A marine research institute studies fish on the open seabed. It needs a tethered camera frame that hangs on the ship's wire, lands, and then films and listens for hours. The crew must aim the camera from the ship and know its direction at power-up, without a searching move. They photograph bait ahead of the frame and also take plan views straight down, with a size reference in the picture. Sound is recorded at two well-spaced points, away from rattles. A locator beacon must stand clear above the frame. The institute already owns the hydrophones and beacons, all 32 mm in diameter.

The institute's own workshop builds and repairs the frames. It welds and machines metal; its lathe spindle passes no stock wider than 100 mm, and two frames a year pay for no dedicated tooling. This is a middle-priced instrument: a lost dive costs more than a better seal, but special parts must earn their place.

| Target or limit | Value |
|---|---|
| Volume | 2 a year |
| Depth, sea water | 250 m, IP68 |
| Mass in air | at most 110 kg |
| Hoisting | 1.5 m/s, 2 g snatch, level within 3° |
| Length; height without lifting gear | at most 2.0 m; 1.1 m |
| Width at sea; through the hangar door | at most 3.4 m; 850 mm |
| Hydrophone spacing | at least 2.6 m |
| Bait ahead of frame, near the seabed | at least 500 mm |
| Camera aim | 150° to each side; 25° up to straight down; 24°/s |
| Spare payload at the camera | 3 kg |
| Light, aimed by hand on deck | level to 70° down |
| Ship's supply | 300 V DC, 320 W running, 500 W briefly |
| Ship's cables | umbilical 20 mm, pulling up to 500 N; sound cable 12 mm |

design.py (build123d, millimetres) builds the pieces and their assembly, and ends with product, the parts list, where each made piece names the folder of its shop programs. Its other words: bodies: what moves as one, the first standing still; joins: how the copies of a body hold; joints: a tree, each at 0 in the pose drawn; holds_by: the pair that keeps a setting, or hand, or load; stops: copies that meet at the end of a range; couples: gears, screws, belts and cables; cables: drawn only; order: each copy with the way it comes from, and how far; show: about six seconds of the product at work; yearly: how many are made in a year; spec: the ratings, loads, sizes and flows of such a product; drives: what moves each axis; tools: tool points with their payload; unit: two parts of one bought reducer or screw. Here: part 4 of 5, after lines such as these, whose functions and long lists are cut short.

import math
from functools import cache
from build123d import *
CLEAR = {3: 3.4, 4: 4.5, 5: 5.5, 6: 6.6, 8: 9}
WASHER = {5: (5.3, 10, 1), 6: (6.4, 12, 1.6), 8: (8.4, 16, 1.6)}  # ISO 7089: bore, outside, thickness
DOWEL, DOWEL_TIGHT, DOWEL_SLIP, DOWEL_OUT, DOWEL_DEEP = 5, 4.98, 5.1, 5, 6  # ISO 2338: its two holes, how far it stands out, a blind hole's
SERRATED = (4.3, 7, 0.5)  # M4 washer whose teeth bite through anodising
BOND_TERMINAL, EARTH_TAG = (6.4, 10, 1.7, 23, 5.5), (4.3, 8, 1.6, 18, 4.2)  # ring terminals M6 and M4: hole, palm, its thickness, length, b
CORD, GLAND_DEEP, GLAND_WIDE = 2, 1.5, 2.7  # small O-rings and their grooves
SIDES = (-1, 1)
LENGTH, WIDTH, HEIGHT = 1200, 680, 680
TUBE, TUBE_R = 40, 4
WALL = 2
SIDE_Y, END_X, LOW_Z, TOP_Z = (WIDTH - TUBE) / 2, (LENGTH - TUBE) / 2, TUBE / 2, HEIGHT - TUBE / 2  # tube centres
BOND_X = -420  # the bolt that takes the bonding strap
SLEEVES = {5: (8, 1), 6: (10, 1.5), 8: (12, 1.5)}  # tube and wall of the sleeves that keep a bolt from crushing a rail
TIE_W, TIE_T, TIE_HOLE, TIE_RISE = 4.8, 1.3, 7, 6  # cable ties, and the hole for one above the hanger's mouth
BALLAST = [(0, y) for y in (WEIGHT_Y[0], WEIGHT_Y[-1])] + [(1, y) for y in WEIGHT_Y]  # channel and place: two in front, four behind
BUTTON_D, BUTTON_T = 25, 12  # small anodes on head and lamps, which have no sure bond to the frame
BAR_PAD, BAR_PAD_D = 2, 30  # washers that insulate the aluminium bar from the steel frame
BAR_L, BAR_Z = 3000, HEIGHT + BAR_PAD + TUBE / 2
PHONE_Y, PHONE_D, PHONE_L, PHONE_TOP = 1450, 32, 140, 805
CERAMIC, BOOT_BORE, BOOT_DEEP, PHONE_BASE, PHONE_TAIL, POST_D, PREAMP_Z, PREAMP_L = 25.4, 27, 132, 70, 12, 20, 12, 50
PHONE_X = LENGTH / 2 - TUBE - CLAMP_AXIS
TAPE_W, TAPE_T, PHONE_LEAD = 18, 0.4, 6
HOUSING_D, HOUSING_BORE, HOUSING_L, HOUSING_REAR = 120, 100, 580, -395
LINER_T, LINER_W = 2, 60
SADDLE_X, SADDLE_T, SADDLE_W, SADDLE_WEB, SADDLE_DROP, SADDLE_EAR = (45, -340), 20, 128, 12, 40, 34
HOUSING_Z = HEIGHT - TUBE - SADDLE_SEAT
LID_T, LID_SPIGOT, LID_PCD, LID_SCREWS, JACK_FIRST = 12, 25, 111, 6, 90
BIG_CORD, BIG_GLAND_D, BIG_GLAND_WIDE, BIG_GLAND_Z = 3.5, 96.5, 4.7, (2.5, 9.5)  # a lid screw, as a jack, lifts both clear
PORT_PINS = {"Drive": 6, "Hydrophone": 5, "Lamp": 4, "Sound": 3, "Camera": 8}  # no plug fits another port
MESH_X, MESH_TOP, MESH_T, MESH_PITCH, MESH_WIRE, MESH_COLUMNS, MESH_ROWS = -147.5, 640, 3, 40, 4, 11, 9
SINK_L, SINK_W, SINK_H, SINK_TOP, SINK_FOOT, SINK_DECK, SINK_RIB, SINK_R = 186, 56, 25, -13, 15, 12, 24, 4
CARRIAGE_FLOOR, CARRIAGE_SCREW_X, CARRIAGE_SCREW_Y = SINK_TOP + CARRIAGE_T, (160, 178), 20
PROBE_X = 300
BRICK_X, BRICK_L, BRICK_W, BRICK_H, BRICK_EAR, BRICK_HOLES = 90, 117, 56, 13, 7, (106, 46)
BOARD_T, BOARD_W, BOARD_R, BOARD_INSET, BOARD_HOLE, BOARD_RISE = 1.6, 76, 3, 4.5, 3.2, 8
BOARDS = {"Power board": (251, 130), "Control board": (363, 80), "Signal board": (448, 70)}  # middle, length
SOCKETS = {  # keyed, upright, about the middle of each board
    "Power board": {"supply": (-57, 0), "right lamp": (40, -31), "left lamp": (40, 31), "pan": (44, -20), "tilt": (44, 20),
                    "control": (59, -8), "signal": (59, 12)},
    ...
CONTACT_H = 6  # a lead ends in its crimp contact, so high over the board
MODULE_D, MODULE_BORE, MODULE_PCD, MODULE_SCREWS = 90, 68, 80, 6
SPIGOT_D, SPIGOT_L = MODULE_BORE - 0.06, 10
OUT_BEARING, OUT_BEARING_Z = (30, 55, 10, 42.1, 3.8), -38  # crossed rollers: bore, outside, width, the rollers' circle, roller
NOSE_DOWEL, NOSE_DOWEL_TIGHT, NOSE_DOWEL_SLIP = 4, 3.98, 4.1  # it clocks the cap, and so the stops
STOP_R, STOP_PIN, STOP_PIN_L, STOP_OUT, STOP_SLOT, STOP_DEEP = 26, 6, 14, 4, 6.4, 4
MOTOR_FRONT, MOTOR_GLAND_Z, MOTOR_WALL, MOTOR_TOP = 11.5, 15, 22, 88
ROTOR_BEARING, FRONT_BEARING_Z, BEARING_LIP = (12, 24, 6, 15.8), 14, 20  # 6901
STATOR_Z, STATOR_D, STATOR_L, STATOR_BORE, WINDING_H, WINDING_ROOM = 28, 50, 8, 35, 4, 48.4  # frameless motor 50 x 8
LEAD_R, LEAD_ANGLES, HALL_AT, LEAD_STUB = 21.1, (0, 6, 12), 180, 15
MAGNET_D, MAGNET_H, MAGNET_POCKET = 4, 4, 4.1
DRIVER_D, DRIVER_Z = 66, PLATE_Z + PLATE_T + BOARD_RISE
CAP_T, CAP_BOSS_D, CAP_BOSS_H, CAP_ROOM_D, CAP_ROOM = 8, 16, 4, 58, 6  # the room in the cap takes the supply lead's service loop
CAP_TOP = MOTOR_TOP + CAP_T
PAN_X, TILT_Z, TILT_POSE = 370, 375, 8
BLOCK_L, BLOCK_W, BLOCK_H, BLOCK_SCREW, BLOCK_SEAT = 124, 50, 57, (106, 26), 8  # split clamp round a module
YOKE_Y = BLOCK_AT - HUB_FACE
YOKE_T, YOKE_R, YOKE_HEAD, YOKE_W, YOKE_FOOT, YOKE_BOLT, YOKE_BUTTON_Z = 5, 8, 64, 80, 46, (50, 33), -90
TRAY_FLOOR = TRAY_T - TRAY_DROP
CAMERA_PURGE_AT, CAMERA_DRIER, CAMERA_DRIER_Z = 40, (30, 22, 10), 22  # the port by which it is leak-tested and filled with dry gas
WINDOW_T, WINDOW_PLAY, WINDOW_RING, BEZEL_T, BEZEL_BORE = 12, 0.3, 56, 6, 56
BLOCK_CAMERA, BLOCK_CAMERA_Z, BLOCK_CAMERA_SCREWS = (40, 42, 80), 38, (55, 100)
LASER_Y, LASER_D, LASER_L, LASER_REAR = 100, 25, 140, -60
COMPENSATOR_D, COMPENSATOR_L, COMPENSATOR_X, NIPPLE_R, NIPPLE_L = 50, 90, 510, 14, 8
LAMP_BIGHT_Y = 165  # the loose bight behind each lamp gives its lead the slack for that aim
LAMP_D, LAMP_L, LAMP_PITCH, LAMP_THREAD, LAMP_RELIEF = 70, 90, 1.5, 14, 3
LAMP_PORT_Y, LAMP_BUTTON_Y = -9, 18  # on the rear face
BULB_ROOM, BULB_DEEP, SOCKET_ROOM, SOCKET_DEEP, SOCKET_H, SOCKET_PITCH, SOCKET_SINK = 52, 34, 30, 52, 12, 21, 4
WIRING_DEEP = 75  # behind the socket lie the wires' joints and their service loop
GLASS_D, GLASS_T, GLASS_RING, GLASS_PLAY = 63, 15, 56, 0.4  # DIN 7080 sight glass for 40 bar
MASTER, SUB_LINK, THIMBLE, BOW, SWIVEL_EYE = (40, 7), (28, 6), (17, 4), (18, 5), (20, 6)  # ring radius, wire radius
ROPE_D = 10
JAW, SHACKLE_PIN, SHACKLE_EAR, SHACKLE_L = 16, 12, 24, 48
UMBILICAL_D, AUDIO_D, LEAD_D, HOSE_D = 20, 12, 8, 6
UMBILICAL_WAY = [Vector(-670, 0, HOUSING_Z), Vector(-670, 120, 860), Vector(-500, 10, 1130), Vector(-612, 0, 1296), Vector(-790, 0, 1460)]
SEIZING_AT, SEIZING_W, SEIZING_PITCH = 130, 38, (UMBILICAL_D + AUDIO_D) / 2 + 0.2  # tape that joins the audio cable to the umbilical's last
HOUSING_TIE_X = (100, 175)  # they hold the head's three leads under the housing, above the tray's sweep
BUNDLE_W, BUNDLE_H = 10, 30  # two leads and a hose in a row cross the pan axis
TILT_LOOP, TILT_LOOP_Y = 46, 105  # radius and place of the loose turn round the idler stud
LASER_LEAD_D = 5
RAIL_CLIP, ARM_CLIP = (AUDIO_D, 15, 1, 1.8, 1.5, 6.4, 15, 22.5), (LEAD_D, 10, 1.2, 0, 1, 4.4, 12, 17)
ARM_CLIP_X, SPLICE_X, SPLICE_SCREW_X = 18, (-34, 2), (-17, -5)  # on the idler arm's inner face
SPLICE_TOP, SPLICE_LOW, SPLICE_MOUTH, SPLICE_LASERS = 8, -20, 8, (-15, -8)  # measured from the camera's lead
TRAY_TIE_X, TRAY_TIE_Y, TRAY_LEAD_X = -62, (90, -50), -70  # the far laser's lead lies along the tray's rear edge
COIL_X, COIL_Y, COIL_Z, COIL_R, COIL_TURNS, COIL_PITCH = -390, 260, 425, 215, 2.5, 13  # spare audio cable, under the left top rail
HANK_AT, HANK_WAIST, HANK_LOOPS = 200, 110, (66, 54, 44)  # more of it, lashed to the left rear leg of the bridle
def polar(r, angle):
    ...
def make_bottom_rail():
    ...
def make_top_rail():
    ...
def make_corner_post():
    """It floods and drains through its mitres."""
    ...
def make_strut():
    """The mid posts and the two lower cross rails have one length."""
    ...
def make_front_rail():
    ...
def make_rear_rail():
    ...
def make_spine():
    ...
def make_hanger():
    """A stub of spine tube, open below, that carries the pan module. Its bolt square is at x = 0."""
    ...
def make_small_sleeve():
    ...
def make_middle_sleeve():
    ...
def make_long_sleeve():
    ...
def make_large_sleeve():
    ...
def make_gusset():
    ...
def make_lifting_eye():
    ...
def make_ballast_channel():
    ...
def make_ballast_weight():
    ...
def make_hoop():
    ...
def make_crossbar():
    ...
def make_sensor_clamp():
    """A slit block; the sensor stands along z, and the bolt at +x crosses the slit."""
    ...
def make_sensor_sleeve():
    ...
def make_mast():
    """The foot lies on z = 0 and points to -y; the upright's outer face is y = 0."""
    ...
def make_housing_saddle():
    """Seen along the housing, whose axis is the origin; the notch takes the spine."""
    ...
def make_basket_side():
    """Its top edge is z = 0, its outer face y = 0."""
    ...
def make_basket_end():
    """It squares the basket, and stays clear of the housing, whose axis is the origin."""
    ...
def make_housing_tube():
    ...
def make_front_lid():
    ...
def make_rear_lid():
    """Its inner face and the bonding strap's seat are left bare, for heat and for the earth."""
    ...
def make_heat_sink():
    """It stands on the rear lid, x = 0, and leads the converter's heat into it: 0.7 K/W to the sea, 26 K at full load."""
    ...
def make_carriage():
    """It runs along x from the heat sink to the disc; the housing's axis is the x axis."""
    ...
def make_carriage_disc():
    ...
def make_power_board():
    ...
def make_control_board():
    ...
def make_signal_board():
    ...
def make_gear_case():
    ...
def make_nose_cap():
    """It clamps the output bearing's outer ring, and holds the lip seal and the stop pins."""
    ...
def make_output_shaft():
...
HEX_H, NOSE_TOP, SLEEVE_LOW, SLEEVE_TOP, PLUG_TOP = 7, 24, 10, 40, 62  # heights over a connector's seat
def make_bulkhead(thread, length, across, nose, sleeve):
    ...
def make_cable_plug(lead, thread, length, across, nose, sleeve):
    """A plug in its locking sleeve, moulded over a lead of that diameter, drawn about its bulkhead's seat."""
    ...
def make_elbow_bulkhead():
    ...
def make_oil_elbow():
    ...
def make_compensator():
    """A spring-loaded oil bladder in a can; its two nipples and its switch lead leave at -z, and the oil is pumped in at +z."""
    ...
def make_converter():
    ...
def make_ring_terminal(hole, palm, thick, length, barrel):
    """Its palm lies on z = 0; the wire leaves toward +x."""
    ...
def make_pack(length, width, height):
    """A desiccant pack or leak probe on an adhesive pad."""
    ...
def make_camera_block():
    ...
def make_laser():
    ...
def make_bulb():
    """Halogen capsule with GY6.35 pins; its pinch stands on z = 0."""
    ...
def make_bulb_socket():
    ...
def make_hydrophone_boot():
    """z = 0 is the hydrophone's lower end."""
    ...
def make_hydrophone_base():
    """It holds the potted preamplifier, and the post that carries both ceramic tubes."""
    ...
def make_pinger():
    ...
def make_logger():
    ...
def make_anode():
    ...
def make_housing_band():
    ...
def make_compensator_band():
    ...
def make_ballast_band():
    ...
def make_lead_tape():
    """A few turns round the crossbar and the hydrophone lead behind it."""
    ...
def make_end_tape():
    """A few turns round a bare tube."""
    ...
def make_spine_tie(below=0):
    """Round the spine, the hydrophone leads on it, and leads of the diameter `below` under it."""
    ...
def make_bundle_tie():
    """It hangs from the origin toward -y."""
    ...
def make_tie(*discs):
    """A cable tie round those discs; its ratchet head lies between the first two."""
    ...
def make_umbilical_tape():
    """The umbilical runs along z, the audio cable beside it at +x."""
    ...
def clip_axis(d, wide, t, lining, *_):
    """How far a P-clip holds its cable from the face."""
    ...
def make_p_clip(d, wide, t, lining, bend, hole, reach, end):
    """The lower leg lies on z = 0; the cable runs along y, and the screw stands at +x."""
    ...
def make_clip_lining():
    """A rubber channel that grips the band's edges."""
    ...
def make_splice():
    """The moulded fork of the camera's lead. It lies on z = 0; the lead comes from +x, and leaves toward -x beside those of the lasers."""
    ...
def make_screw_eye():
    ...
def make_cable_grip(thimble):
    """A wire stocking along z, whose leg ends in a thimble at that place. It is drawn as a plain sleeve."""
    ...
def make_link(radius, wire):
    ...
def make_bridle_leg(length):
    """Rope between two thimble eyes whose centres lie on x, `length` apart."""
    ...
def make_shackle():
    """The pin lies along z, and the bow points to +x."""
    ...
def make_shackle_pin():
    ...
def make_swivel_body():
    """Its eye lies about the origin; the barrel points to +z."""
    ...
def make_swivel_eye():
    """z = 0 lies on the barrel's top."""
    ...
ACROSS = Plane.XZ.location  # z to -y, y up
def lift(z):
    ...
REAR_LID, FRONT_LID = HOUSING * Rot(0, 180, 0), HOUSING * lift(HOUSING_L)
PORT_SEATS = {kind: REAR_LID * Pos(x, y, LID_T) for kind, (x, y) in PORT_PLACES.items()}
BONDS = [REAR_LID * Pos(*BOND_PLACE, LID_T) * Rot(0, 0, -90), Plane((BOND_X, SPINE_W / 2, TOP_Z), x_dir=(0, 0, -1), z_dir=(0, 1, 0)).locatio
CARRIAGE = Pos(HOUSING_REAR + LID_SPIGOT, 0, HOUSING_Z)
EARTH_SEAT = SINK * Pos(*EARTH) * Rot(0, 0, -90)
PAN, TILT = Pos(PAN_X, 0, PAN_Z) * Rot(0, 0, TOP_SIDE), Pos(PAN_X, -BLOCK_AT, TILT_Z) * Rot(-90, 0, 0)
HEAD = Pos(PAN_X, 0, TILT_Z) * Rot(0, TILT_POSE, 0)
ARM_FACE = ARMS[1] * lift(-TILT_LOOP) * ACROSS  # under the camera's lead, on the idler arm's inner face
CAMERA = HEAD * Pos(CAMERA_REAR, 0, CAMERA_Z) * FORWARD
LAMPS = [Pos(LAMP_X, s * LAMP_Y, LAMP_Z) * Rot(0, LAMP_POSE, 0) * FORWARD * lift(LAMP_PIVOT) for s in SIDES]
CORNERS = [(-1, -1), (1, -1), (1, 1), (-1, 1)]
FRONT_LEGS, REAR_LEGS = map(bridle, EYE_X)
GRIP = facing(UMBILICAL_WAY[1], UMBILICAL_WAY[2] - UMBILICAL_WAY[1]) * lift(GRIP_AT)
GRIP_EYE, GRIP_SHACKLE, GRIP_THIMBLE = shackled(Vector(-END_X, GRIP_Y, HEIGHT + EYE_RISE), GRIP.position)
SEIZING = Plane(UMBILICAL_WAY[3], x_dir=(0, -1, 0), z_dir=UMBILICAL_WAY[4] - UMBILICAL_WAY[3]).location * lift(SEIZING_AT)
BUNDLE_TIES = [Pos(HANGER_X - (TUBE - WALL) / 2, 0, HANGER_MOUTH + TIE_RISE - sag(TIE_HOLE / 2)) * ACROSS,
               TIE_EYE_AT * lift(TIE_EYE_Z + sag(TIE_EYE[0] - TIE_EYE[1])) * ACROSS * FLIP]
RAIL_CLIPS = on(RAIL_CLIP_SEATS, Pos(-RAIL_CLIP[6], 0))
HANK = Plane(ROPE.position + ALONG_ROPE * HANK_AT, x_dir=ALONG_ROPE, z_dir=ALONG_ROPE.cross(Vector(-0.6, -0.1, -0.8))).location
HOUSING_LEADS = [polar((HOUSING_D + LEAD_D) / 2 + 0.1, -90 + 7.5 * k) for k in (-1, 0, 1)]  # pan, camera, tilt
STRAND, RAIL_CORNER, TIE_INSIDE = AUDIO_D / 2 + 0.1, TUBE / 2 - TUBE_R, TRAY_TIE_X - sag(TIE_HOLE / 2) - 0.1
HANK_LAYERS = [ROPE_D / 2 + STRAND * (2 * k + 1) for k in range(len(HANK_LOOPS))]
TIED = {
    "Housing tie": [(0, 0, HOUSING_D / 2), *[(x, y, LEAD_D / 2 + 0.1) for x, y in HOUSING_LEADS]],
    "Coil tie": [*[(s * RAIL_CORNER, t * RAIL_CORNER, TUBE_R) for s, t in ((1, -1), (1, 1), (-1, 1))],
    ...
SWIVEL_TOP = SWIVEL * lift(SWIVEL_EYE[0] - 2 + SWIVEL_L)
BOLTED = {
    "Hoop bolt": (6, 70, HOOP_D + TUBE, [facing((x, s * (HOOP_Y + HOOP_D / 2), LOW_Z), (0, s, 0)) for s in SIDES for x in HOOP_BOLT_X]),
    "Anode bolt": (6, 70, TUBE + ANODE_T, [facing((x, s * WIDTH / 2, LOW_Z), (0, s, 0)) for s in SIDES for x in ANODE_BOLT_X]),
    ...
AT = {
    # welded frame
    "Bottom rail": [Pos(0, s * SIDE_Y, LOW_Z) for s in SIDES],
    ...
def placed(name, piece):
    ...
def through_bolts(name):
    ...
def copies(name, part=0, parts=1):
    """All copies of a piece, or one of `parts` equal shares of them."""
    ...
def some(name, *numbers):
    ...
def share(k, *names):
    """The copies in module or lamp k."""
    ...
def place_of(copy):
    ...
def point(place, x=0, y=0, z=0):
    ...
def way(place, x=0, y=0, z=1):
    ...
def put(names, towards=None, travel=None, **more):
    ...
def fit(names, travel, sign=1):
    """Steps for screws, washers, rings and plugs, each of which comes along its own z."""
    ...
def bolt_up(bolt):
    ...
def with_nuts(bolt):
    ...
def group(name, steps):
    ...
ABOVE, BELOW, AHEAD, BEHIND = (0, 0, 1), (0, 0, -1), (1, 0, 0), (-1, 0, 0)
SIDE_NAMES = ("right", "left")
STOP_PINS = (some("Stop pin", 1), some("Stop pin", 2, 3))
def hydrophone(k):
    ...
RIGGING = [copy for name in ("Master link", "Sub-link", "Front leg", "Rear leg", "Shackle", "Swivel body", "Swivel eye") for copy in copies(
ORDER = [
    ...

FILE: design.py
    *bolt_up("Crossbar bolt"), put("Mast-1", ABOVE, 20), *bolt_up("Mast bolt"),
    *[group(f"{SIDE_NAMES[k]} hydrophone", [put(hydrophone(k)), put(f"Sensor sleeve-{k + 1}", BELOW, 70)]) for k in (0, 1)],
    put(some("Sensor clamp", 1, 2), BEHIND, 20), put("@right hydrophone", ABOVE, 80), put("@left hydrophone", ABOVE, 80), *bolt_up("Hydrophone bolt"),
    group("pinger", [put("Pinger-1"), put("Sensor sleeve-3", BELOW, 50)]),
    put("Sensor clamp-3", (0, 1, 0), 20), put("@pinger", ABOVE, 60), *bolt_up("Pinger bolt"),
    *fit(["Depth logger-1"], 15),
    # leads and bridle
    *fit(["Umbilical plug-1"], 25), *fit([plug for kind in PORT_PINS for plug in copies(f"{kind} plug")], 20),
    *fit(["Splice-1", "Arm clip-1"], 15), *fit([*copies("Splice screw"), "Arm clip screw-1"], 20),
    *[put(share(k, "Rail clip", "Rail clip lining"), way(RAIL_CLIPS[k]), 20) for k in (0, 1)], *bolt_up("Rail clip screw"),
    put([*copies("Lead tape"), *copies("Last tape"), *copies("End tape"), *copies("Post tape"), "Umbilical tape-1"], in_place="wound"),
    put(RIGGING, ABOVE, 60), put(["Cable grip-1", "Grip shackle-1"], ABOVE, 60), *fit(copies("Shackle pin"), 45),
    put([copy for name in ("Spine tie", "Lamp tie", "Bundle tie", *TIED) for copy in copies(name)], in_place="tied"),
]


def joined(how, firsts, seconds):
    """Pairs in turn; a single copy pairs with each of the others."""
    return [[a, b, how] for a, b in zip(firsts, seconds * len(firsts) if len(seconds) == 1 else seconds, strict=False)]


def twice(names):
    return [name for name in names for _ in (0, 1)]


END_RAILS = [("Strut-5", "Strut-6"), ("Rear rail-1", "Front rail-1")]
JOINS = [
    # TIG welds
    *[[post, f"{rail}-{k + 1}", "weld"] for k in (0, 1) for rail in ("Bottom rail", "Top rail")
      for post in (*share(k, "Corner post"), *some("Strut", 2 * k + 1, 2 * k + 2))],
    *[[ends[t], other, "weld"] for rail, ends in zip(("Bottom rail", "Top rail"), END_RAILS) for t in (0, 1) for k in (0, 1)
      for other in (f"{rail}-{k + 1}", f"Corner post-{2 * k + t + 1}")],
    *[[f"Gusset-{4 * level + n + 1}", other, "weld"] for level, rail in enumerate(("Bottom rail", "Top rail"))
      for n, (t, s) in enumerate(CORNERS) for other in (f"{rail}-{1 + (s > 0)}", END_RAILS[level][t > 0])],
    *joined("weld", ["Front rail-1", "Rear rail-1", "Hanger-1", *copies("Long sleeve")], ["Spine-1"]),
    *joined("weld", copies("Small sleeve"), ["Hanger-1"]),  # all sleeves are fused to their walls without filler, and dressed flush
    *joined("weld", copies("Middle sleeve"), [*twice(copies("Bottom rail")), *twice(twice(copies("Bottom rail"))),
                                              *4 * ["Front rail-1"], *4 * ["Rear rail-1"]]),
    *joined("weld", copies("Large sleeve"), ["Front rail-1"]),
    *joined("weld", copies("Lifting eye"), [*2 * copies("Top rail"), "Rear rail-1"]),
    *joined("weld", twice(copies("Ballast channel")), 2 * copies("Bottom rail")),
    *joined("weld", twice(copies("Basket end")), 2 * copies("Basket side")),
    # bands, split clamps and tape
    *joined("clamp", copies("Ballast band"), copies("Ballast weight")),
    *joined("clamp", copies("Ballast band"), [f"Ballast channel-{k + 1}" for k, _ in BALLAST]),
    *joined("clamp", copies("Housing band"), copies("Housing liner")),
    *joined("glue", copies("Housing liner"), ["Housing tube-1"]),
    *joined("clamp", ["Compensator-1", "Spine-1"], ["Compensator band-1"]),
    *joined("clamp", copies("Sensor clamp"), copies("Sensor sleeve")),
    *joined("press", copies("Sensor sleeve"), [*copies("Hydrophone boot"), "Pinger-1"]),
    *joined("clamp", copies("Module strap"), copies("Motor housing")),
    *[[cradle, held, "clamp"] for cradle in copies("Cradle cap") for held in ("Camera body-1", *copies("Laser"))],
    *joined("glue", [*copies("Lead tape"), *copies("Last tape"), *copies("End tape")], ["Crossbar-1"]),
    *joined("glue", copies("Post tape"), some("Strut", 2, 4)),
    *joined("tie", [*copies("Spine tie"), "Lamp tie-1"], ["Spine-1"]),
    *joined("tie", copies("Bundle tie"), ["Hanger-1", "Screw eye-1"]),  # each is threaded through a hole, and drawn round the leads
    *joined("tie", copies("Tray tie"), ["Camera tray-1"]),
    *joined("tie", copies("Housing tie"), ["Housing tube-1"]),
    *joined("tie", ["Coil tie-1", "Hank tie-1"], ["Top rail-2", "Rear leg-2"]),
    # drive modules
    *joined("press", copies("Lip seal"), copies("Nose cap")),
    *[[pin, f"Nose cap-{k + 1}", "press"] for k in (0, 1) for pin in STOP_PINS[k]],
    *joined("press", copies("Nose dowel"), copies("Gear case")),
    *joined("press", copies("Output inner ring"), copies("Output shaft")),
    *joined("press", copies("Encoder rod"), copies("Output shaft")),
    *joined("press", copies("Rotor inner ring"), twice(copies("Rotor shaft"))),
    *joined("press", copies("Saddle dowel"), twice(copies("Module saddle"))),
    ["Arm dowel-1", "Yoke arm-1", "press"],
    *joined("press", copies("Bulb"), copies("Bulb socket")),  # the socket's spring contacts grip the pins
    *joined("snap", copies("Shaft circlip"), copies("Rotor shaft")),
    *joined("glue", copies("Stator"), copies("Motor housing")),
    *joined("glue", copies("Rotor"), copies("Rotor shaft")),
    *joined("glue", copies("Encoder magnet"), copies("Encoder rod")),
    *joined("glue", ["Leak probe-1", "Desiccant-1"], ["Carriage-1"]),
    ["Camera desiccant-1", "Camera sled-1", "glue"],
    ["Grip shackle-1", "Cable grip-1", "linked"],
    *joined("linked", copies("Shackle pin"), copies("Lifting eye")),
    *joined("linked", copies("Shackle"), [*copies("Front leg"), *copies("Rear leg")]),
    *joined("linked", [*copies("Front leg"), *copies("Rear leg")], twice(copies("Sub-link"))),
    *joined("linked", [*copies("Sub-link"), "Swivel body-1"], ["Master link-1"]),
]

TURNS_FAST = ("Wave generator", "Set screw", "Shaft circlip", "Rotor", "Rotor shaft", "Rotor inner ring")
TURNS_SLOWLY = ("Output inner ring", "Shaft nut", "Output shaft", "Encoder rod", "Encoder magnet", "Key", "Output hub", "Hub washer", "Hub screw",
                "Flexspline", "Cup ring", "Cup screw")
STANDS = ("Gear case", "Nose dowel", "Nose cap", "Nose O-ring", "Nose screw", "Lip seal", "Output outer ring", "Circular spline", "Spline screw",
          "Motor housing", "Case screw", "Stator", "Windings", "Rotor outer ring", "Wave washer", "Bearing plate", "Driver spacer", "Driver board",
          "Driver screw", "Module cap", "Elbow bulkhead", "Oil elbow", "Module saddle", "Saddle dowel", "Module strap", "Strap screw")
ON_TRAY = ("Arm screw", "Arm dowel", "Idler bush", "Yoke arm", "Camera tray", "Camera cradle", "Cradle cap", "Cradle screw", "Tray screw",
           "Camera body", "Camera window", "Window O-ring", "Camera bezel", "Camera cap", "Camera elbow", "Camera sled", "Sled screw",
           "Camera block", "Block screw", "Camera desiccant", "Laser", "Arm clip", "Arm clip screw", "Splice", "Splice screw", "Tray tie")
IN_LAMP = ("Lamp body", "Reflector", "Reflector screw", "Bulb socket", "Socket screw", "Bulb", "Glass O-ring", "Lamp glass", "Lamp guard",
           "Friction washer", "Lamp screw")
BODIES = {
    "frame": ["Spine-1"],
    "pan rotor": share(0, *TURNS_FAST),
    "pan link": [*share(0, *TURNS_SLOWLY, "Saddle screw"), *share(1, *STANDS), *some("Spigot O-ring", 3, 4), *copies("Cap screw", 1, 4),
                 *STOP_PINS[1], "Screw plug-2", "Screw eye-1", "Bundle tie-2", "Idler stud-1", "Drive plug-3", "Button anode-2", "Button screw-2"],
    "tilt rotor": share(1, *TURNS_FAST),
    "tilt link": [*share(1, *TURNS_SLOWLY, "Saddle screw", "Cap screw"), *(copy for name in ON_TRAY for copy in copies(name)),
                  *with_nuts("Yoke bolt"), "Spigot O-ring-5", "Camera plug-2", "Screw plug-4", *some("Button anode", 3, 4), *some("Button screw", 3, 4)],
    **{f"{SIDE_NAMES[k]} lamp": [*share(k, *IN_LAMP), f"Lamp bulkhead-{k + 2}", f"Lamp plug-{k + 2}", f"Button anode-{k + 5}", f"Button screw-{k + 5}"]
       for k in (0, 1)},
    "swivel": ["Swivel eye-1"],
}


# ================================================================ cables
def rounded(corners, bend):
    """Points and headings along corners that are rounded to `bend`, or as far as there is room."""
    corners = [Vector(*p) for p in corners]
    runs = [b - a for a, b in zip(corners, corners[1:])]
    turns = [0, *(math.tan(math.radians(a.get_angle(b)) / 2) for a, b in zip(runs, runs[1:])), 0]
    room = [run.length / max(a + b, 1e-6) for run, a, b in zip(runs, turns, turns[1:])]
    stations = [(corners[0], runs[0])]
    for k in range(1, len(runs)):
        back = turns[k] * min(bend, room[k - 1], room[k])
        stations += [(corners[k] + run.normalized() * s * back, run) for s, run in zip(SIDES, runs[k - 1:])]
    stations.append((corners[-1], runs[-1]))
    return [a for a, b in zip(stations, stations[1:]) if (a[0] - b[0]).length > 0.5] + stations[-1:]


def lead(d, finish, bend, *legs):
    """A cable. A leg is a body and the corners that it carries; from one leg to the next the cable hangs free."""
    return {"d": d, "finish": finish, "through": [[body, [round(v, 2) for v in p], [round(v, 4) for v in run.normalized()]]
                                                  for body, *corners in legs for p, run in rounded(corners, bend)]}


def seen_from(place, *corners):
    return [point(place, *c) for c in corners]


def coil(place, rx, ry, climb, start, turn):
    """Corners of a coil about the z of `place`, from the angle `start` through `turn`, climbing as it goes."""
    count = round(abs(turn) / 45)
    angles = [math.radians(start + turn * k / count) for k in range(count + 1)]
    return [point(place, rx * math.cos(a), ry * math.sin(a), climb * k / count) for k, a in enumerate(angles)]


def tail(plug, beyond):
    """A lead's way out of that plug: its contacts, its tail, and a corner so far beyond."""
    return seen_from(place_of(plug), *[(0, 0, z) for z in (NOSE_TOP, PLUG_TOP, PLUG_TOP + beyond)])


def branch(kind, beyond):
    """A lead's way out of the splice that is moulded behind a plug of the main housing."""
    return seen_from(PORT_SEATS[kind], (0, 0, PLUG_TOP + FORK), (0, 0, PLUG_TOP + FORK + beyond))


def crimp(place, terminal, beyond):
    """A wire's way out of a ring terminal."""
    _, palm, _, length, barrel = terminal
    return seen_from(place, *[(length - palm / 2 + x, 0, barrel / 2) for x in (0, beyond)])


def across_pan(row, arrival, *onward):
    """The legs of the lead in that row of the bundle: to the hanger's tie, loosely half round the pan module's nose, through the link's tie."""
    (x0, _, top), (x1, _, foot) = (point(tie) for tie in BUNDLE_TIES)
    high, low = top - 8.5 * (row + 1), foot + BUNDLE_H - 5.5 - 8.3 * row
    return (("frame", *arrival, (x0, 56, high), (x0, -22, high), (x0 - 12, -58, high)),
            ("pan link", (x1 + 8, -66, low), (x1, -22, low), (x1, 18, low), *onward))


def in_basket(x, y, z, rx, rz, turns=1):
    """Turns of spare lead that start and end at their bottom, heading forward."""
    return coil(Pos(x, y, z) * ACROSS, rx, rz, -14 * turns, -90, 360 * turns)


def under_housing(k, end=200):
    """The way of one of the head's leads out of the basket: through the notch in its end, and through both ties."""
    y, z = HOUSING_LEADS[k]
    return [(x, y, HOUSING_Z + z) for x in (64, HOUSING_TIE_X[0] - TIE_W, HOUSING_TIE_X[1] + TIE_W, end)]


def through_clip(place, clip, before, beyond):
    """Two corners on a P-clip's axis."""
    return seen_from(place, (0, before, clip_axis(*clip)), (0, beyond, clip_axis(*clip)))


def hank():
    """Loops of the audio cable, drawn together at their waist."""
    low, high, corners = HANK_WAIST + 25, HANK_WAIST - 25, []
    for k, (half, z) in enumerate(zip(HANK_LOOPS, HANK_LAYERS)):
        side = [(low, STRAND), (high, STRAND), (-40, half), (15 * k - 130, half)]
        corners += [(x, -y, z) for x, y in side] + [(x, y, z) for x, y in side[::-1]]
        if k + 1 < len(HANK_LOOPS):
            corners += [(low + x, s * 42, z + STRAND * (1 - s * rise)) for x, s, rise in ((70, 1, 1), (130, 1, 0.5), (130, -1, 0.5), (70, -1, 1))]
    return seen_from(HANK, *corners)


def from_splice(y, *onward):
    """A lead out of the splice's mouth at that place, and on through corners that the tilt link carries."""
    return ("tilt link", point(ARM_FACE, SPLICE_X[0] + SPLICE_MOUTH, y, clip_axis(*ARM_CLIP)), *onward)


BLACK, RED, ORANGE, YELLOW, OIL_HOSE = "black rubber", "#b5281c plastic", "#d9561e plastic", "#d8b62c plastic", "#c9b98f plastic"
EARTH_WIRE = "#7fb52c green and yellow plastic"
FORK = 12  # from a plug's tail to its splice
LEAD_X, BESIDE = END_X - TUBE / 2 - PHONE_LEAD / 2 - 0.1, SADDLE_W / 2 + MESH_T + 5
OVER_SPINE, UNDER_SPINE = HEIGHT + 4.2, HEIGHT - TUBE - 4.2
NIPPLES = [point(AT["Compensator"][0] * Rot(0, 0, a), NIPPLE_R, 0, -COMPENSATOR_L / 2 - NIPPLE_L) for a in (90, 210, 330)]
OIL_OUTLETS = [seen_from(place, (14, 0, 10), (36, 0, 10)) for place in AT["Oil elbow"]]
LASER_TAILS = [seen_from(place, (0, 0, -37), (0, 0, -15)) for place in AT["Laser"]]
ARM_LEAD_Y, FLOOR_LEAD_Z = YOKE_Y - clip_axis(*ARM_CLIP), TRAY_FLOOR + LASER_LEAD_D / 2
FAR_LASER_Z, NEAR_LASER_Z = (y - TILT_LOOP for y in SPLICE_LASERS)

OUTER_LEADS = [
    # umbilical and audio cable, to just beyond the tape that joins them; the ship's wire
    lead(UMBILICAL_D, BLACK, 10 * UMBILICAL_D, ("frame", point(REAR_LID, z=LID_T + NOSE_TOP), *UMBILICAL_WAY)),
    # one clip takes the pull of the ship's end, the other keeps coil and hank off the plug
    lead(AUDIO_D, BLACK, 250, ("frame", *tail("Sound plug-1", 52), *through_clip(RAIL_CLIPS[0], RAIL_CLIP, -45, -10),
                               *through_clip(RAIL_CLIPS[0], RAIL_CLIP, 10, 70), (-590, COIL_Y, 540),
                               *coil(Pos(COIL_X, COIL_Y, COIL_Z) * ACROSS, COIL_R, COIL_R, -COIL_PITCH * COIL_TURNS, 180, 360 * COIL_TURNS),
                               (-190, 300, 520), (-225, 262, 610), (-290, 215, 690), point(HANK, 290, -70, HANK_LAYERS[0]), *hank(), (-440, 170, 830),
                               *through_clip(RAIL_CLIPS[1], RAIL_CLIP, -70, -10), *through_clip(RAIL_CLIPS[1], RAIL_CLIP, 10, 45), (-690, -60, 590),
                               (-790, -70, 520), (-865, -70, 650), (-807, -70, 826), (-715, -60, 1020), (-635, -35, 1220),
                               *seen_from(SEIZING, *[(SEIZING_PITCH, 0, z) for z in (-75, -SEIZING_W / 2, 112)]))),
    lead(ROPE_D, "#b8ad9c rope", 300, ("swivel", point(SWIVEL_TOP, z=2 * SWIVEL_EYE[0] + SWIVEL_EYE[1] + 8), point(SWIVEL_TOP, z=120), (-194, 0, 1502))),
    # both drives and the low-oil switch share one plug, and so do both hydrophones, and both lamps
    *[lead(LEAD_D, finish, 0, ("frame", *tail(f"{kind} plug-1", FORK)[::2])) for kind, finish in (("Drive", YELLOW), ("Hydrophone", BLACK), ("Lamp", ORANGE))],
    # hydrophones: along the spine, then behind the crossbar
    *[lead(PHONE_LEAD, BLACK, 24, ("frame", *way_up, (-400, s * 24, OVER_SPINE),
                                   (500, s * 24, OVER_SPINE), (LEAD_X, s * 40, BAR_Z), (LEAD_X, s * 1345, BAR_Z), (PHONE_X + 10, s * 1385, 625),
                                   (PHONE_X, s * PHONE_Y, 625), (PHONE_X, s * PHONE_Y, PHONE_TOP - PHONE_L - PHONE_TAIL)))
      for s, way_up in zip(SIDES, ([*branch("Hydrophone", 45), (-526, -50, 690), (-450, -26, OVER_SPINE + 2)],
                                   [*branch("Hydrophone", 58), (-539, -40, 700), (-470, 24, OVER_SPINE + 2)]))],
    # lamps
    *[lead(LEAD_D, ORANGE, 36, ("frame", *branch("Lamp", 28), (-509, s * 105, 608), (-400, s * BESIDE, 620), (90, s * BESIDE, 620),
                                (150, s * 24, UNDER_SPINE), (240, s * 24, UNDER_SPINE), (240, s * LAMP_BIGHT_Y, 640), (290, s * LAMP_BIGHT_Y, 636)),
           (f"{side} lamp", *tail(f"Lamp plug-{k + 2}", 15)[::-1]))
      for k, (side, s) in enumerate(zip(SIDE_NAMES, SIDES))],
    # low-oil switch and oil hoses
    lead(5, BLACK, 20, ("frame", *branch("Drive", 20), (-501, -85, 570), (-400, -BESIDE, 602), (435, -BESIDE, 602),
                        (435, *NIPPLES[1][1:]), NIPPLES[1])),
    lead(HOSE_D, OIL_HOSE, 40, ("frame", *OIL_OUTLETS[0][:1], (418, 0, OIL_OUTLETS[0][0][2]), (445, *NIPPLES[0][1:]), NIPPLES[0])),
    lead(HOSE_D, OIL_HOSE, 30, *across_pan(2, [NIPPLES[2], (435, *NIPPLES[2][1:]), (435, 70, 600), (420, 85, 522), (310, 85, 517)],
                                           (423, 40, 453), (446, 38, 415), (446, 38, 366), (415, *OIL_OUTLETS[1][0][1:]), OIL_OUTLETS[1][0])),
    # bonding strap, from the rear lid to the spine: it earths the frame, and lets the anodes protect the housing
    lead(4, EARTH_WIRE, 16, ("frame", *crimp(BONDS[0], BOND_TERMINAL, 24), (BOND_X, 66, 484), (BOND_X, 66, 600), *crimp(BONDS[1], BOND_TERMINAL, 20)[::-1])),
    # pan module; all spare lead stays in the basket, and what leaves it is tied above the tray's sweep
    lead(LEAD_D, YELLOW, 150, ("frame", *branch("Drive", 32), (-505, -43, 420), (-340, -43, 385), *in_basket(-150, -56, 440, 150, 60),
                               (35, -44, 380), *under_housing(0), (222, -62, 508), (250, -120, 562), *tail("Drive plug-2", 36)[::-1])),
    # tilt module
    lead(LEAD_D, ORANGE, 150, *across_pan(0, [*branch("Drive", 50), (-515, -24, 360), (-340, -24, 300), *in_basket(-110, -24, 400, 110, 100),
                                              (25, -2, 300), *under_housing(2), (217, 69, 510)],
                                          (423, 58, 471), (473, 62, 475), *tail("Drive plug-3", 30)[::-1])),
    # camera and lasers; one bight hangs through the basket's floor. A loose turn round the idler stud takes the tilt, as far as the arm's clip
    lead(LEAD_D, RED, 150, *across_pan(1, [*tail("Camera plug-1", 40), (-495, 12, 360), (-340, 10, 285), *in_basket(-140, 14, 385, 150, 108, 2),
                                           (-30, 46, 280), (-8, 44, 365), (54, 34, 365), (54, 27, 310), (54, 27, 150), (54, -27, 150), (54, -27, 390),
                                           *under_housing(1, 210), (234, 54, 504)],
                                       (423, 42, 461), (445, TILT_LOOP_Y, 450), (445, TILT_LOOP_Y, TILT_Z + 15)),
         ("tilt link", *seen_from(HEAD, (ARM_CLIP_X + ARM_CLIP[1], ARM_LEAD_Y, -TILT_LOOP), (SPLICE_X[1] - SPLICE_MOUTH, ARM_LEAD_Y, -TILT_LOOP)))),
    lead(LEAD_D, RED, 40, from_splice(0, point(HEAD, -75, ARM_LEAD_Y, -TILT_LOOP), *tail("Camera plug-2", 10)[::-1])),
    lead(LASER_LEAD_D, RED, 20, from_splice(SPLICE_LASERS[0], *seen_from(
        HEAD, (TRAY_LEAD_X, ARM_LEAD_Y, FAR_LASER_Z), (TRAY_LEAD_X, ARM_LEAD_Y, FLOOR_LEAD_Z), (TRAY_LEAD_X, TRAY_TIE_Y[1] - 25, FLOOR_LEAD_Z),
        (-97, -LASER_Y, -162)), *LASER_TAILS[0])),
    lead(LASER_LEAD_D, RED, 20, from_splice(SPLICE_LASERS[1], point(HEAD, -97, ARM_LEAD_Y, NEAR_LASER_Z), *LASER_TAILS[1])),
]


def socket(board, name, rise=0):
    """The top of a mated plug on one of the carriage's boards, in the carriage's coordinates, or the corner straight over it at z = `rise`."""
    x, y = SOCKETS[board][name]
    return BOARDS[board][0] + x, y, rise or CARRIAGE_FLOOR + BOARD_RISE + BOARD_T + CONTACT_H


def wire(d, finish, *corners):
    return lead(d, finish, 5 * d, ("frame", *seen_from(CARRIAGE, *corners)))


def from_port(kind, name, board, rise, d, finish):
    """From a bulkhead, past the converter, to a socket."""
    _, y, z = point(CARRIAGE.inverse() * PORT_SEATS[kind])
    x, lane, _ = socket(board, name)
    past = [(40, y, z), (90, y, 10)] if z < 0 else [(40, y, z)]
    return wire(d, finish, (BULKHEAD[1] - LID_T - LID_SPIGOT, y, z), *past, (170, lane, rise), (x, lane, rise), socket(board, name))


def from_umbilical(y, z, d, finish, *corners):
    return wire(d, finish, (MAIN_BULKHEAD[1] - LID_T - LID_SPIGOT, y, z), (12, y, z), *corners)


def hop(d, finish, start, end, rise):
    return wire(d, finish, start, (*tuple(start)[:2], rise), (*tuple(end)[:2], rise), end)


BRICK_TOP, BRICK_PIN = SINK_TOP + BRICK_H, BRICK_L / 2 - 18
POWER, CONTROL, SIGNAL = BOARDS
LOOP_Z, SPLICE_CORE = 7 - WIRING_DEEP, ARM_FACE * lift(clip_axis(*ARM_CLIP))
INNER_WIRES = [
    *[from_umbilical(s * 2, 0, 2.4, finish, (30, s * 9, 16), (BRICK_X - BRICK_PIN, s * 9, 16), (BRICK_X - BRICK_PIN, s * 9, BRICK_TOP))
      for s, finish in zip(SIDES, (RED, BLACK))],
    from_umbilical(-5, -4, 2.4, EARTH_WIRE, (11, -24, 1), *crimp(CARRIAGE.inverse() * EARTH_SEAT, EARTH_TAG, 30)[::-1]),
    *[from_umbilical(s * 2, 4, 3, "grey plastic", (30, s * 4, 24), (170, *socket(board, name, rise)[1:]), socket(board, name, rise), socket(board, name))
      for s, board, name, rise in ((1, CONTROL, "ship", 22), (-1, SIGNAL, "picture", 44))],
    *[hop(3, finish, (BRICK_X + BRICK_PIN, s * 9, BRICK_TOP), Vector(socket(POWER, "supply")) + Vector(0, s * 2.5, 0), 22)
      for s, finish in zip(SIDES, (RED, BLACK))],
    *[from_port(*way_in) for way_in in (
        ("Lamp", "right lamp", POWER, 24, 4, ORANGE), ("Lamp", "left lamp", POWER, 24, 4, ORANGE),
        ("Drive", "pan", POWER, 22, 4, YELLOW), ("Drive", "tilt", POWER, 40, 4, ORANGE), ("Drive", "oil", CONTROL, 38, 3, BLACK),
        ("Camera", "lasers", CONTROL, 34, 3, RED), ("Camera", "zoom", CONTROL, 32, 3, RED), ("Camera", "camera", SIGNAL, 28, 3, RED),
        ("Hydrophone", "right", SIGNAL, 42, 3, BLACK), ("Hydrophone", "left", SIGNAL, 38, 3, BLACK), ("Sound", "sound", SIGNAL, 34, 3, BLACK))],
    hop(1.2, "grey plastic", socket(POWER, "control"), socket(CONTROL, "link"), 20),
    hop(3, RED, socket(POWER, "signal"), socket(SIGNAL, "supply"), 22),
    wire(2, "blue plastic", (PROBE_X + 15, 0, -20), (PROBE_X + 28, 0, -20), (PROBE_X + 28, -45, -17), (PROBE_X + 28, -45, 12),
         socket(CONTROL, "leak", 24), socket(CONTROL, "leak")),
    lead(3, RED, 15, ("tilt link", *seen_from(CAMERA, (0, 0, BULKHEAD[1] - CAP_T), (0, 0, SPIGOT_L + BLOCK_CAMERA_Z)))),
    # potted in the splice, each branch has its feed and its return
    *[lead(1.2, finish, 4, ("tilt link", *seen_from(SPLICE_CORE, (SPLICE_X[1] - SPLICE_MOUTH, 0, s), (SPLICE_X[0] + SPLICE_MOUTH, y, s))))
      for y in (0, *SPLICE_LASERS) for s, finish in zip(SIDES, (RED, BLACK))],
    # each lamp wire has 130 of slack, so that the reflector can be drawn out and the joints made outside
    *[lead(1.8, "white plastic", 10, (f"{side} lamp", *seen_from(
        place, (s * 2.7, LAMP_PORT_Y, BULKHEAD[1] - LAMP_L), (s * 2.7, LAMP_PORT_Y, LOOP_Z),
        *coil(lift(LOOP_Z), r, r, 6, -90 + s * 90, s * 675), (s * 3, 5, LOOP_Z + 10), (s * 3, 5, -SOCKET_DEEP))))
      for side, place in zip(SIDE_NAMES, LAMPS) for s, r in zip(SIDES, (14, 11.5))],
]


def module_wires(body, place):
    """Supply and bus from the bulkhead, in a service loop that lets the cap be lifted 100 and unplugged; the three phases; the flat Hall lead.
    The motor's leads cross the board: pulled straight, their plugs stand 30 out of the housing, where plate and board are threaded over them."""
    sockets, top, turn = SOCKETS["Driver board"], DRIVER_Z + BOARD_T + CONTACT_H, MOTOR_TOP - SPIGOT_L - 1.5
    windings, past = STATOR_Z + STATOR_L + WINDING_H, CAP_BOSS_D / 2 + 3
    low, high, r = turn - 4.7, turn + CAP_ROOM - 0.7, CAP_ROOM_D / 2 - 1
    loop = coil(lift(low), r, r, high - low, 14, 202)
    ways = [(4, YELLOW, [(*CAP_LEAD, CAP_TOP - BULKHEAD[1]), (*CAP_LEAD, low), *loop, (*sockets["supply"], high), (*sockets["supply"], top)]),
            (1.2, "grey plastic", [(-LEAD_R, 0, windings + LEAD_STUB), (-LEAD_R, 0, turn), (-10, -past, turn), (sockets["hall"][0], -past, turn),
                                   (*sockets["hall"], turn), (*sockets["hall"], top)]),
            *[(1.4, finish, [(x, y, windings + LEAD_STUB), (x, y, turn), (10, past + 2 + pin, turn), (sockets["motor"][0] - pin, past + 2 + pin, turn),
                             (sockets["motor"][0] - pin, -pin, turn), (sockets["motor"][0], -pin, top)])
              for (x, y), pin, finish in zip([polar(LEAD_R, a) for a in LEAD_ANGLES], (-2, 0, 2), (RED, YELLOW, BLACK))]]
    return [lead(d, finish, 3.5 * d, (body, *seen_from(place, *corners))) for d, finish, corners in ways]


CABLES = [*OUTER_LEADS, *INNER_WIRES, *module_wires("frame", PAN), *module_wires("pan link", TILT)]

if __name__ == "__main__":
    assembly = Compound(children=[
        *placed("Bottom rail", make_bottom_rail()),  # Bottom rail
        *placed("Top rail", make_top_rail()),  # Top rail
        *placed("Corner post", make_corner_post()),  # Corner post
        *placed("Strut", make_strut()),  # Strut
        *placed("Front rail", make_front_rail()),  # Front rail
        *placed("Rear rail", make_rear_rail()),  # Rear rail
        *placed("Spine", make_spine()),  # Spine
        *placed("Hanger", make_hanger()),  # Hanger
        *placed("Small sleeve", make_small_sleeve()),  # Small sleeve
        *placed("Middle sleeve", make_middle_sleeve()),  # Middle sleeve
        *placed("Long sleeve", make_long_sleeve()),  # Long sleeve
        *placed("Large sleeve", make_large_sleeve()),  # Large sleeve
        *placed("Gusset", make_gusset()),  # Gusset
        *placed("Lifting eye", make_lifting_eye()),  # Lifting eye
        *placed("Ballast channel", make_ballast_channel()),  # Ballast channel
        *placed("Ballast weight", make_ballast_weight()),  # Ballast weight
        *placed("Ballast band", make_ballast_band()),  # Ballast band
        *placed("Hoop", make_hoop()),  # Hoop
        *placed("Anode", make_anode()),  # Anode
        *placed("Crossbar", make_crossbar()),  # Crossbar
        *placed("Small spacer", make_ring(WASHER[5][0], SLEEVES[5][0], TUBE - WALL)),  # Small spacer
        *placed("Large spacer", make_ring(WASHER[8][0], SLEEVES[8][0], TUBE)),  # Large spacer
        *placed("Insulating washer", make_ring(WASHER[8][0], BAR_PAD_D, BAR_PAD)),  # Insulating washer
        *placed("Lead tape", make_lead_tape()),  # Lead tape
        *placed("Last tape", make_end_tape()),  # Last tape
        *placed("End tape", make_end_tape()),  # End tape
        *placed("Post tape", make_end_tape()),  # Post tape
        *placed("Umbilical tape", make_umbilical_tape()),  # Umbilical tape
        *placed("Mast", make_mast()),  # Mast
        *placed("Sensor clamp", make_sensor_clamp()),  # Sensor clamp
        *placed("Sensor sleeve", make_sensor_sleeve()),  # Sensor sleeve
        *placed("Hydrophone boot", make_hydrophone_boot()),  # Hydrophone boot
        *placed("Hydrophone base", make_hydrophone_base()),  # Hydrophone base
        *placed("Hydrophone post", make_pin(POST_D, BOOT_DEEP - PREAMP_Z - PREAMP_L)),  # Hydrophone post
        *placed("Hydrophone ceramic", make_ring(POST_D, CERAMIC, CERAMIC)),  # Hydrophone ceramic
        *placed("Hydrophone preamplifier", make_pin(POST_D, PREAMP_L)),  # Hydrophone preamplifier
        *placed("Pinger", make_pinger()),  # Pinger
        *placed("Depth logger", make_logger()),  # Depth logger
        *placed("Housing saddle", make_housing_saddle()),  # Housing saddle
        *placed("Housing liner", make_ring(HOUSING_D, HOUSING_D + 2 * LINER_T, LINER_W)),  # Housing liner
        *placed("Housing band", make_housing_band()),  # Housing band
        *placed("Basket side", make_basket_side()),  # Basket side
        *placed("Basket end", make_basket_end()),  # Basket end
        *placed("Housing tube", make_housing_tube()),  # Housing tube
        *placed("Rear lid", make_rear_lid()),  # Rear lid
        *placed("Front lid", make_front_lid()),  # Front lid
        *placed("Lid O-ring", make_o_ring(96, BIG_CORD)),  # Lid O-ring
        *placed("Serrated washer", make_ring(*SERRATED)),  # Serrated washer
        *placed("Lid screw", make_cap_screw(4, 25)),  # Lid screw

        *placed("Bond terminal", make_ring_terminal(*BOND_TERMINAL)),  # Bond terminal
        *placed("Bond screw", make_cap_screw(6, 12)),  # Bond screw
        *placed("Screw plug", make_screw_plug()),  # Screw plug
        *placed("Umbilical bulkhead", make_bulkhead(*MAIN_BULKHEAD)),  # Umbilical bulkhead
        *placed("Umbilical plug", make_cable_plug(UMBILICAL_D, *MAIN_BULKHEAD)),  # Umbilical plug
        *placed("Drive bulkhead", make_bulkhead(*BULKHEAD)),  # Drive bulkhead
        *placed("Drive plug", make_cable_plug(LEAD_D, *BULKHEAD)),  # Drive plug
        *placed("Hydrophone bulkhead", make_bulkhead(*BULKHEAD)),  # Hydrophone bulkhead
        *placed("Hydrophone plug", make_cable_plug(LEAD_D, *BULKHEAD)),  # Hydrophone plug
        *placed("Lamp bulkhead", make_bulkhead(*BULKHEAD)),  # Lamp bulkhead
        *placed("Lamp plug", make_cable_plug(LEAD_D, *BULKHEAD)),  # Lamp plug
        *placed("Sound bulkhead", make_bulkhead(*BULKHEAD)),  # Sound bulkhead
        *placed("Sound plug", make_cable_plug(AUDIO_D, *BULKHEAD)),  # Sound plug
        *placed("Camera bulkhead", make_bulkhead(*BULKHEAD)),  # Camera bulkhead
        *placed("Camera plug", make_cable_plug(LEAD_D, *BULKHEAD)),  # Camera plug
        *placed("Heat sink", make_heat_sink()),  # Heat sink
        *placed("Sink screw", make_cap_screw(6, 25)),  # Sink screw
        *placed("Carriage", make_carriage()),  # Carriage
        *placed("Carriage disc", make_carriage_disc()),  # Carriage disc
        *placed("Carriage screw", make_cap_screw(4, 10)),  # Carriage screw
        *placed("Disc screw", make_cap_screw(6, 16)),  # Disc screw
        *placed("Converter", make_converter()),  # Converter
        *placed("Converter screw", make_cap_screw(3, 12)),  # Converter screw
        *placed("Earth tag", make_ring_terminal(*EARTH_TAG)),  # Earth tag
        *placed("Earth screw", make_cap_screw(4, 10)),  # Earth screw
        *placed("Board standoff", make_standoff(3, 5.5, BOARD_RISE, 6, 6)),  # Board standoff
        *placed("Power board", make_power_board()),  # Power board
        *placed("Control board", make_control_board()),  # Control board
        *placed("Signal board", make_signal_board()),  # Signal board
        *placed("Board screw", make_cap_screw(3, 6)),  # Board screw
        *placed("Leak probe", make_pack(30, 16, 32)),  # Leak probe
        *placed("Desiccant", make_pack(60, 40, 15)),  # Desiccant
        *placed("Gear case", make_gear_case()),  # Gear case
        *placed("Nose dowel", make_pin(NOSE_DOWEL, 2 * DOWEL_OUT)),  # Nose dowel
        *placed("Nose cap", make_nose_cap()),  # Nose cap
        *placed("Nose O-ring", make_o_ring(OUT_BEARING[1] - 2 * GLAND_DEEP, CORD)),  # Nose O-ring
        *placed("Nose screw", make_cap_screw(3, 25)),  # Nose screw
        *placed("Lip seal", make_lip_seal()),  # Lip seal
        *placed("Stop pin", make_pin(STOP_PIN, STOP_PIN_L)),  # Stop pin
        *placed("Output outer ring", make_output_outer_ring()),  # Output outer ring
        *placed("Output inner ring", make_output_inner_ring()),  # Output inner ring
        *placed("Shaft nut", make_shaft_nut()),  # Shaft nut
        *placed("Output shaft", make_output_shaft()),  # Output shaft
        *placed("Encoder rod", make_encoder_rod()),  # Encoder rod
        *placed("Key", make_key()),  # Key
        *placed("Output hub", make_output_hub()),  # Output hub
        *placed("Hub washer", make_hub_washer()),  # Hub washer
        *placed("Hub screw", make_sunk_screw()),  # Hub screw
        *placed("Flexspline", make_flexspline()),  # Flexspline
        *placed("Cup ring", make_cup_ring()),  # Cup ring
        *placed("Cup screw", make_cap_screw(5, 12)),  # Cup screw
        *placed("Circular spline", make_circular_spline()),  # Circular spline
        *placed("Spline screw", make_cap_screw(3, 12)),  # Spline screw
        *placed("Wave generator", make_wave_generator()),  # Wave generator
        *placed("Set screw", make_set_screw()),  # Set screw
        *placed("Shaft circlip", make_shaft_circlip()),  # Shaft circlip
        *placed("Motor housing", make_motor_housing()),  # Motor housing
        *placed("Case screw", make_cap_screw(4, 45)),  # Case screw
        *placed("Stator", make_stator()),  # Stator
        *placed("Windings", make_windings()),  # Windings
        *placed("Rotor", make_rotor()),  # Rotor
        *placed("Rotor shaft", make_rotor_shaft()),  # Rotor shaft
        *placed("Rotor outer ring", make_outer_ring(*ROTOR_BEARING)),  # Rotor outer ring
        *placed("Rotor inner ring", make_inner_ring(*ROTOR_BEARING)),  # Rotor inner ring
        *placed("Encoder magnet", make_pin(MAGNET_D, MAGNET_H)),  # Encoder magnet
        *placed("Wave washer", make_wave_washer()),  # Wave washer
        *placed("Bearing plate", make_bearing_plate()),  # Bearing plate
        *placed("Driver spacer", make_ring(3.2, 6, BOARD_RISE)),  # Driver spacer
        *placed("Driver board", make_driver_board()),  # Driver board
        *placed("Driver screw", make_cap_screw(3, 25)),  # Driver screw
        *placed("Module cap", make_module_cap()),  # Module cap
        *placed("Spigot O-ring", make_o_ring(MODULE_BORE - 2 * GLAND_DEEP, CORD)),  # Spigot O-ring
        *placed("Cap screw", make_cap_screw(4, 16)),  # Cap screw
        *placed("Elbow bulkhead", make_elbow_bulkhead()),  # Elbow bulkhead
        *placed("Oil elbow", make_oil_elbow()),  # Oil elbow
        *placed("Module saddle", make_module_saddle()),  # Module saddle
        *placed("Saddle dowel", make_pin(DOWEL, BLOCK_H - MODULE_D / 2 + 2 * DOWEL_OUT)),  # Saddle dowel
        *placed("Module strap", make_module_strap()),  # Module strap
        *placed("Strap screw", make_cap_screw(6, 30)),  # Strap screw
        *placed("Saddle screw", make_cap_screw(5, 16)),  # Saddle screw
        *placed("Arm screw", make_cap_screw(5, 12)),  # Arm screw
        *placed("Hanger screw", make_cap_screw(*BOLTED["Hanger screw"][:2])),  # Hanger screw
        *placed("Screw eye", make_screw_eye()),  # Screw eye
        *placed("Idler stud", make_idler_stud()),  # Idler stud
        *placed("Idler bush", make_idler_bush()),  # Idler bush
        *placed("Yoke arm", make_yoke_arm()),  # Yoke arm
        *placed("Arm dowel", make_pin(DOWEL, YOKE_T + DOWEL_OUT)),  # Arm dowel
        *placed("Button anode", make_ring(CLEAR[5], BUTTON_D, BUTTON_T)),  # Button anode
        *placed("Button screw", make_cap_screw(5, 20)),  # Button screw
        *placed("Camera tray", make_camera_tray()),  # Camera tray
        *placed("Camera cradle", make_camera_cradle()),  # Camera cradle
        *placed("Cradle cap", make_cradle_cap()),  # Cradle cap
        *placed("Cradle screw", make_cap_screw(6, 70)),  # Cradle screw
        *placed("Tray screw", make_cap_screw(6, 20)),  # Tray screw
        *placed("Camera body", make_camera_body()),  # Camera body
        *placed("Camera window", make_camera_window()),  # Camera window
        *placed("Window O-ring", make_o_ring(WINDOW_RING, CORD)),  # Window O-ring
        *placed("Camera bezel", make_camera_bezel()),  # Camera bezel
        *placed("Camera cap", make_camera_cap()),  # Camera cap
        *placed("Camera elbow", make_elbow_bulkhead()),  # Camera elbow
        *placed("Camera sled", make_camera_sled()),  # Camera sled
        *placed("Sled screw", make_cap_screw(3, 8)),  # Sled screw
        *placed("Camera block", make_camera_block()),  # Camera block
        *placed("Block screw", make_cap_screw(3, 6)),  # Block screw
        *placed("Camera desiccant", make_pack(*CAMERA_DRIER)),  # Camera desiccant
        *placed("Laser", make_laser()),  # Laser
        *placed("Compensator", make_compensator()),  # Compensator
        *placed("Compensator band", make_compensator_band()),  # Compensator band
        *placed("Lamp bracket", make_lamp_bracket()),  # Lamp bracket
        *placed("Lamp body", make_lamp_body()),  # Lamp body
        *placed("Reflector", make_reflector()),  # Reflector
        *placed("Reflector screw", make_cap_screw(3, 25)),  # Reflector screw
        *placed("Bulb socket", make_bulb_socket()),  # Bulb socket
        *placed("Socket screw", make_cap_screw(3, 12)),  # Socket screw
        *placed("Bulb", make_bulb()),  # Bulb
        *placed("Glass O-ring", make_o_ring(GLASS_RING, CORD)),  # Glass O-ring
        *placed("Lamp glass", make_pin(GLASS_D, GLASS_T)),  # Lamp glass
        *placed("Lamp guard", make_lamp_guard()),  # Lamp guard
        *placed("Friction washer", make_ring(*WASHER[6])),  # Friction washer
        *placed("Lamp screw", make_cap_screw(6, 16)),  # Lamp screw
        *placed("Master link", make_link(*MASTER)),  # Master link
        *placed("Sub-link", make_link(*SUB_LINK)),  # Sub-link
        *placed("Front leg", make_bridle_leg(FRONT_LEGS["length"])),  # Front leg
        *placed("Rear leg", make_bridle_leg(REAR_LEGS["length"])),  # Rear leg
        *placed("Shackle", make_shackle()),  # Shackle
        *placed("Shackle pin", make_shackle_pin()),  # Shackle pin
        *placed("Swivel body", make_swivel_body()),  # Swivel body
        *placed("Swivel eye", make_swivel_eye()),  # Swivel eye
        *placed("Cable grip", make_cable_grip(GRIP.inverse() * GRIP_THIMBLE)),  # Cable grip
        *placed("Grip shackle", make_shackle()),  # Grip shackle
        *placed("Spine tie", make_spine_tie()),  # Spine tie
        *placed("Lamp tie", make_spine_tie(LEAD_D)),  # Lamp tie
        *placed("Bundle tie", make_bundle_tie()),  # Bundle tie
        *placed("Housing tie", make_tie(*TIED["Housing tie"])),  # Housing tie
        *placed("Coil tie", make_tie(*TIED["Coil tie"])),  # Coil tie
        *placed("Hank tie", make_tie(*TIED["Hank tie"])),  # Hank tie
        *placed("Tray tie", make_tie(*TIED["Tray tie"])),  # Tray tie
        *placed("Rail clip", make_p_clip(*RAIL_CLIP)),  # Rail clip
        *placed("Rail clip lining", make_clip_lining()),  # Rail clip lining
        *placed("Rail clip screw", make_cap_screw(*BOLTED["Rail clip screw"][:2])),  # Rail clip screw
        *placed("Arm clip", make_p_clip(*ARM_CLIP)),  # Arm clip
        *placed("Arm clip screw", make_cap_screw(4, 8)),  # Arm clip screw
        *placed("Splice", make_splice()),  # Splice
        *placed("Splice screw", make_cap_screw(4, 16)),  # Splice screw
        *through_bolts("Hoop bolt"),  # Hoop bolt
        *through_bolts("Anode bolt"),  # Anode bolt
        *through_bolts("Saddle bolt"),  # Saddle bolt
        *through_bolts("Bond bolt"),  # Bond bolt
        *through_bolts("Bracket bolt"),  # Bracket bolt
        *through_bolts("Mast bolt"),  # Mast bolt
        *through_bolts("Yoke bolt"),  # Yoke bolt
        *through_bolts("Crossbar bolt"),  # Crossbar bolt
        *through_bolts("Hydrophone bolt"),  # Hydrophone bolt
        *through_bolts("Pinger bolt"),  # Pinger bolt
        *placed("Washer M5", make_ring(*WASHER[5])),  # Washer M5
        *placed("Lock nut M5", make_lock_nut(5)),  # Lock nut M5
        *placed("Washer M6", make_ring(*WASHER[6])),  # Washer M6
        *placed("Lock nut M6", make_lock_nut(6)),  # Lock nut M6
        *placed("Washer M8", make_ring(*WASHER[8])),  # Washer M8
        *placed("Lock nut M8", make_lock_nut(8)),  # Lock nut M8
    ])


# ================================================================ pieces
def made(material, finish, *names):
    return {name: {"folder": name.lower().replace(" ", "_"), "material": material, "finish": finish} for name in names}


def bought(what, material, finish, grams=None, *threads, **more):
    return {"bought": what, "material": material, "finish": finish, **({"grams": grams} if grams else {}),
            **({"threads": list(threads)} if threads else {}), **more}


def thread(male, d, pitch, start, end):
    """Between two points, or two heights on the z axis."""
    ends = [[0, 0, p] if isinstance(p, (int, float)) else list(p) for p in (start, end)]
    return {"male": male, "d": d, "pitch": pitch, "from": ends[0], "to": ends[1]}


def stainless(what):
    """A4 stainless fasteners. Those in tapped metal go in with medium thread locker."""
    return {"bought": what, "material": "stainless steel 316", "finish": "stainless steel"}


def band_clamp(size, grams):
    return bought(f"worm-drive band clamp 12.7 wide, {size}, stainless", "stainless steel 316", "stainless steel", grams, flexible=True)


def contacts(kind):
    pins = PORT_PINS[kind]
    return f"{pins} pins, {10 if pins <= 4 else 5} A"


STEEL, ALLOY, SHEET, ACETAL = "stainless steel 316", "aluminium 6061-T6", "aluminium 5052-H32", "acetal (POM)"
REDUCER = "strain wave reducer, cup component set 17 with Oldham hub bored 10, 100 to 1, 24 N m"
CROSSED_ROLLERS = "crossed roller bearing 30 x 55 x 10, split outer ring, 8.36 kN"
P_CLIP = "P-clip 12 mm, band 15 wide, rubber-lined stainless steel, M6"
MOTOR = "frameless brushless motor 50 x 8, oil-proof, 24 V 1 A, 11 ohm, 0.25 N m, with Hall sensors"
PHONE = "hydrophone 32 x 140 with preamplifier, 12 V 0.1 W, 2 Hz to 30 kHz"
BRIDLE = "four-leg rope sling 10 mm with link assembly, swivel and 10 mm bow shackles, 1 t"
CABLE_GRIP = "cable grip for 20 mm, stainless wire, with thimble eye and 10 mm bow shackle, 5 kN"
SHACKLE_THREAD = thread(False, SHACKLE_PIN, 1.75, -JAW / 2, -JAW / 2 - 2 * BOW[1])
TAPE = "adhesive PVC tape, three turns"
PIECES = {
    **made(STEEL, "#8a8783 stainless steel", "Bottom rail", "Top rail", "Corner post", "Strut", "Front rail", "Rear rail", "Spine", "Hanger",
           "Small sleeve", "Middle sleeve", "Long sleeve", "Large sleeve"),
    **made(STEEL, "stainless steel", "Gusset", "Lifting eye", "Ballast channel", "Mast", "Basket side", "Basket end", "Lamp bracket",
           "Output shaft", "Output hub", "Hub washer", "Cup ring", "Rotor shaft", "Encoder rod", "Idler stud"),
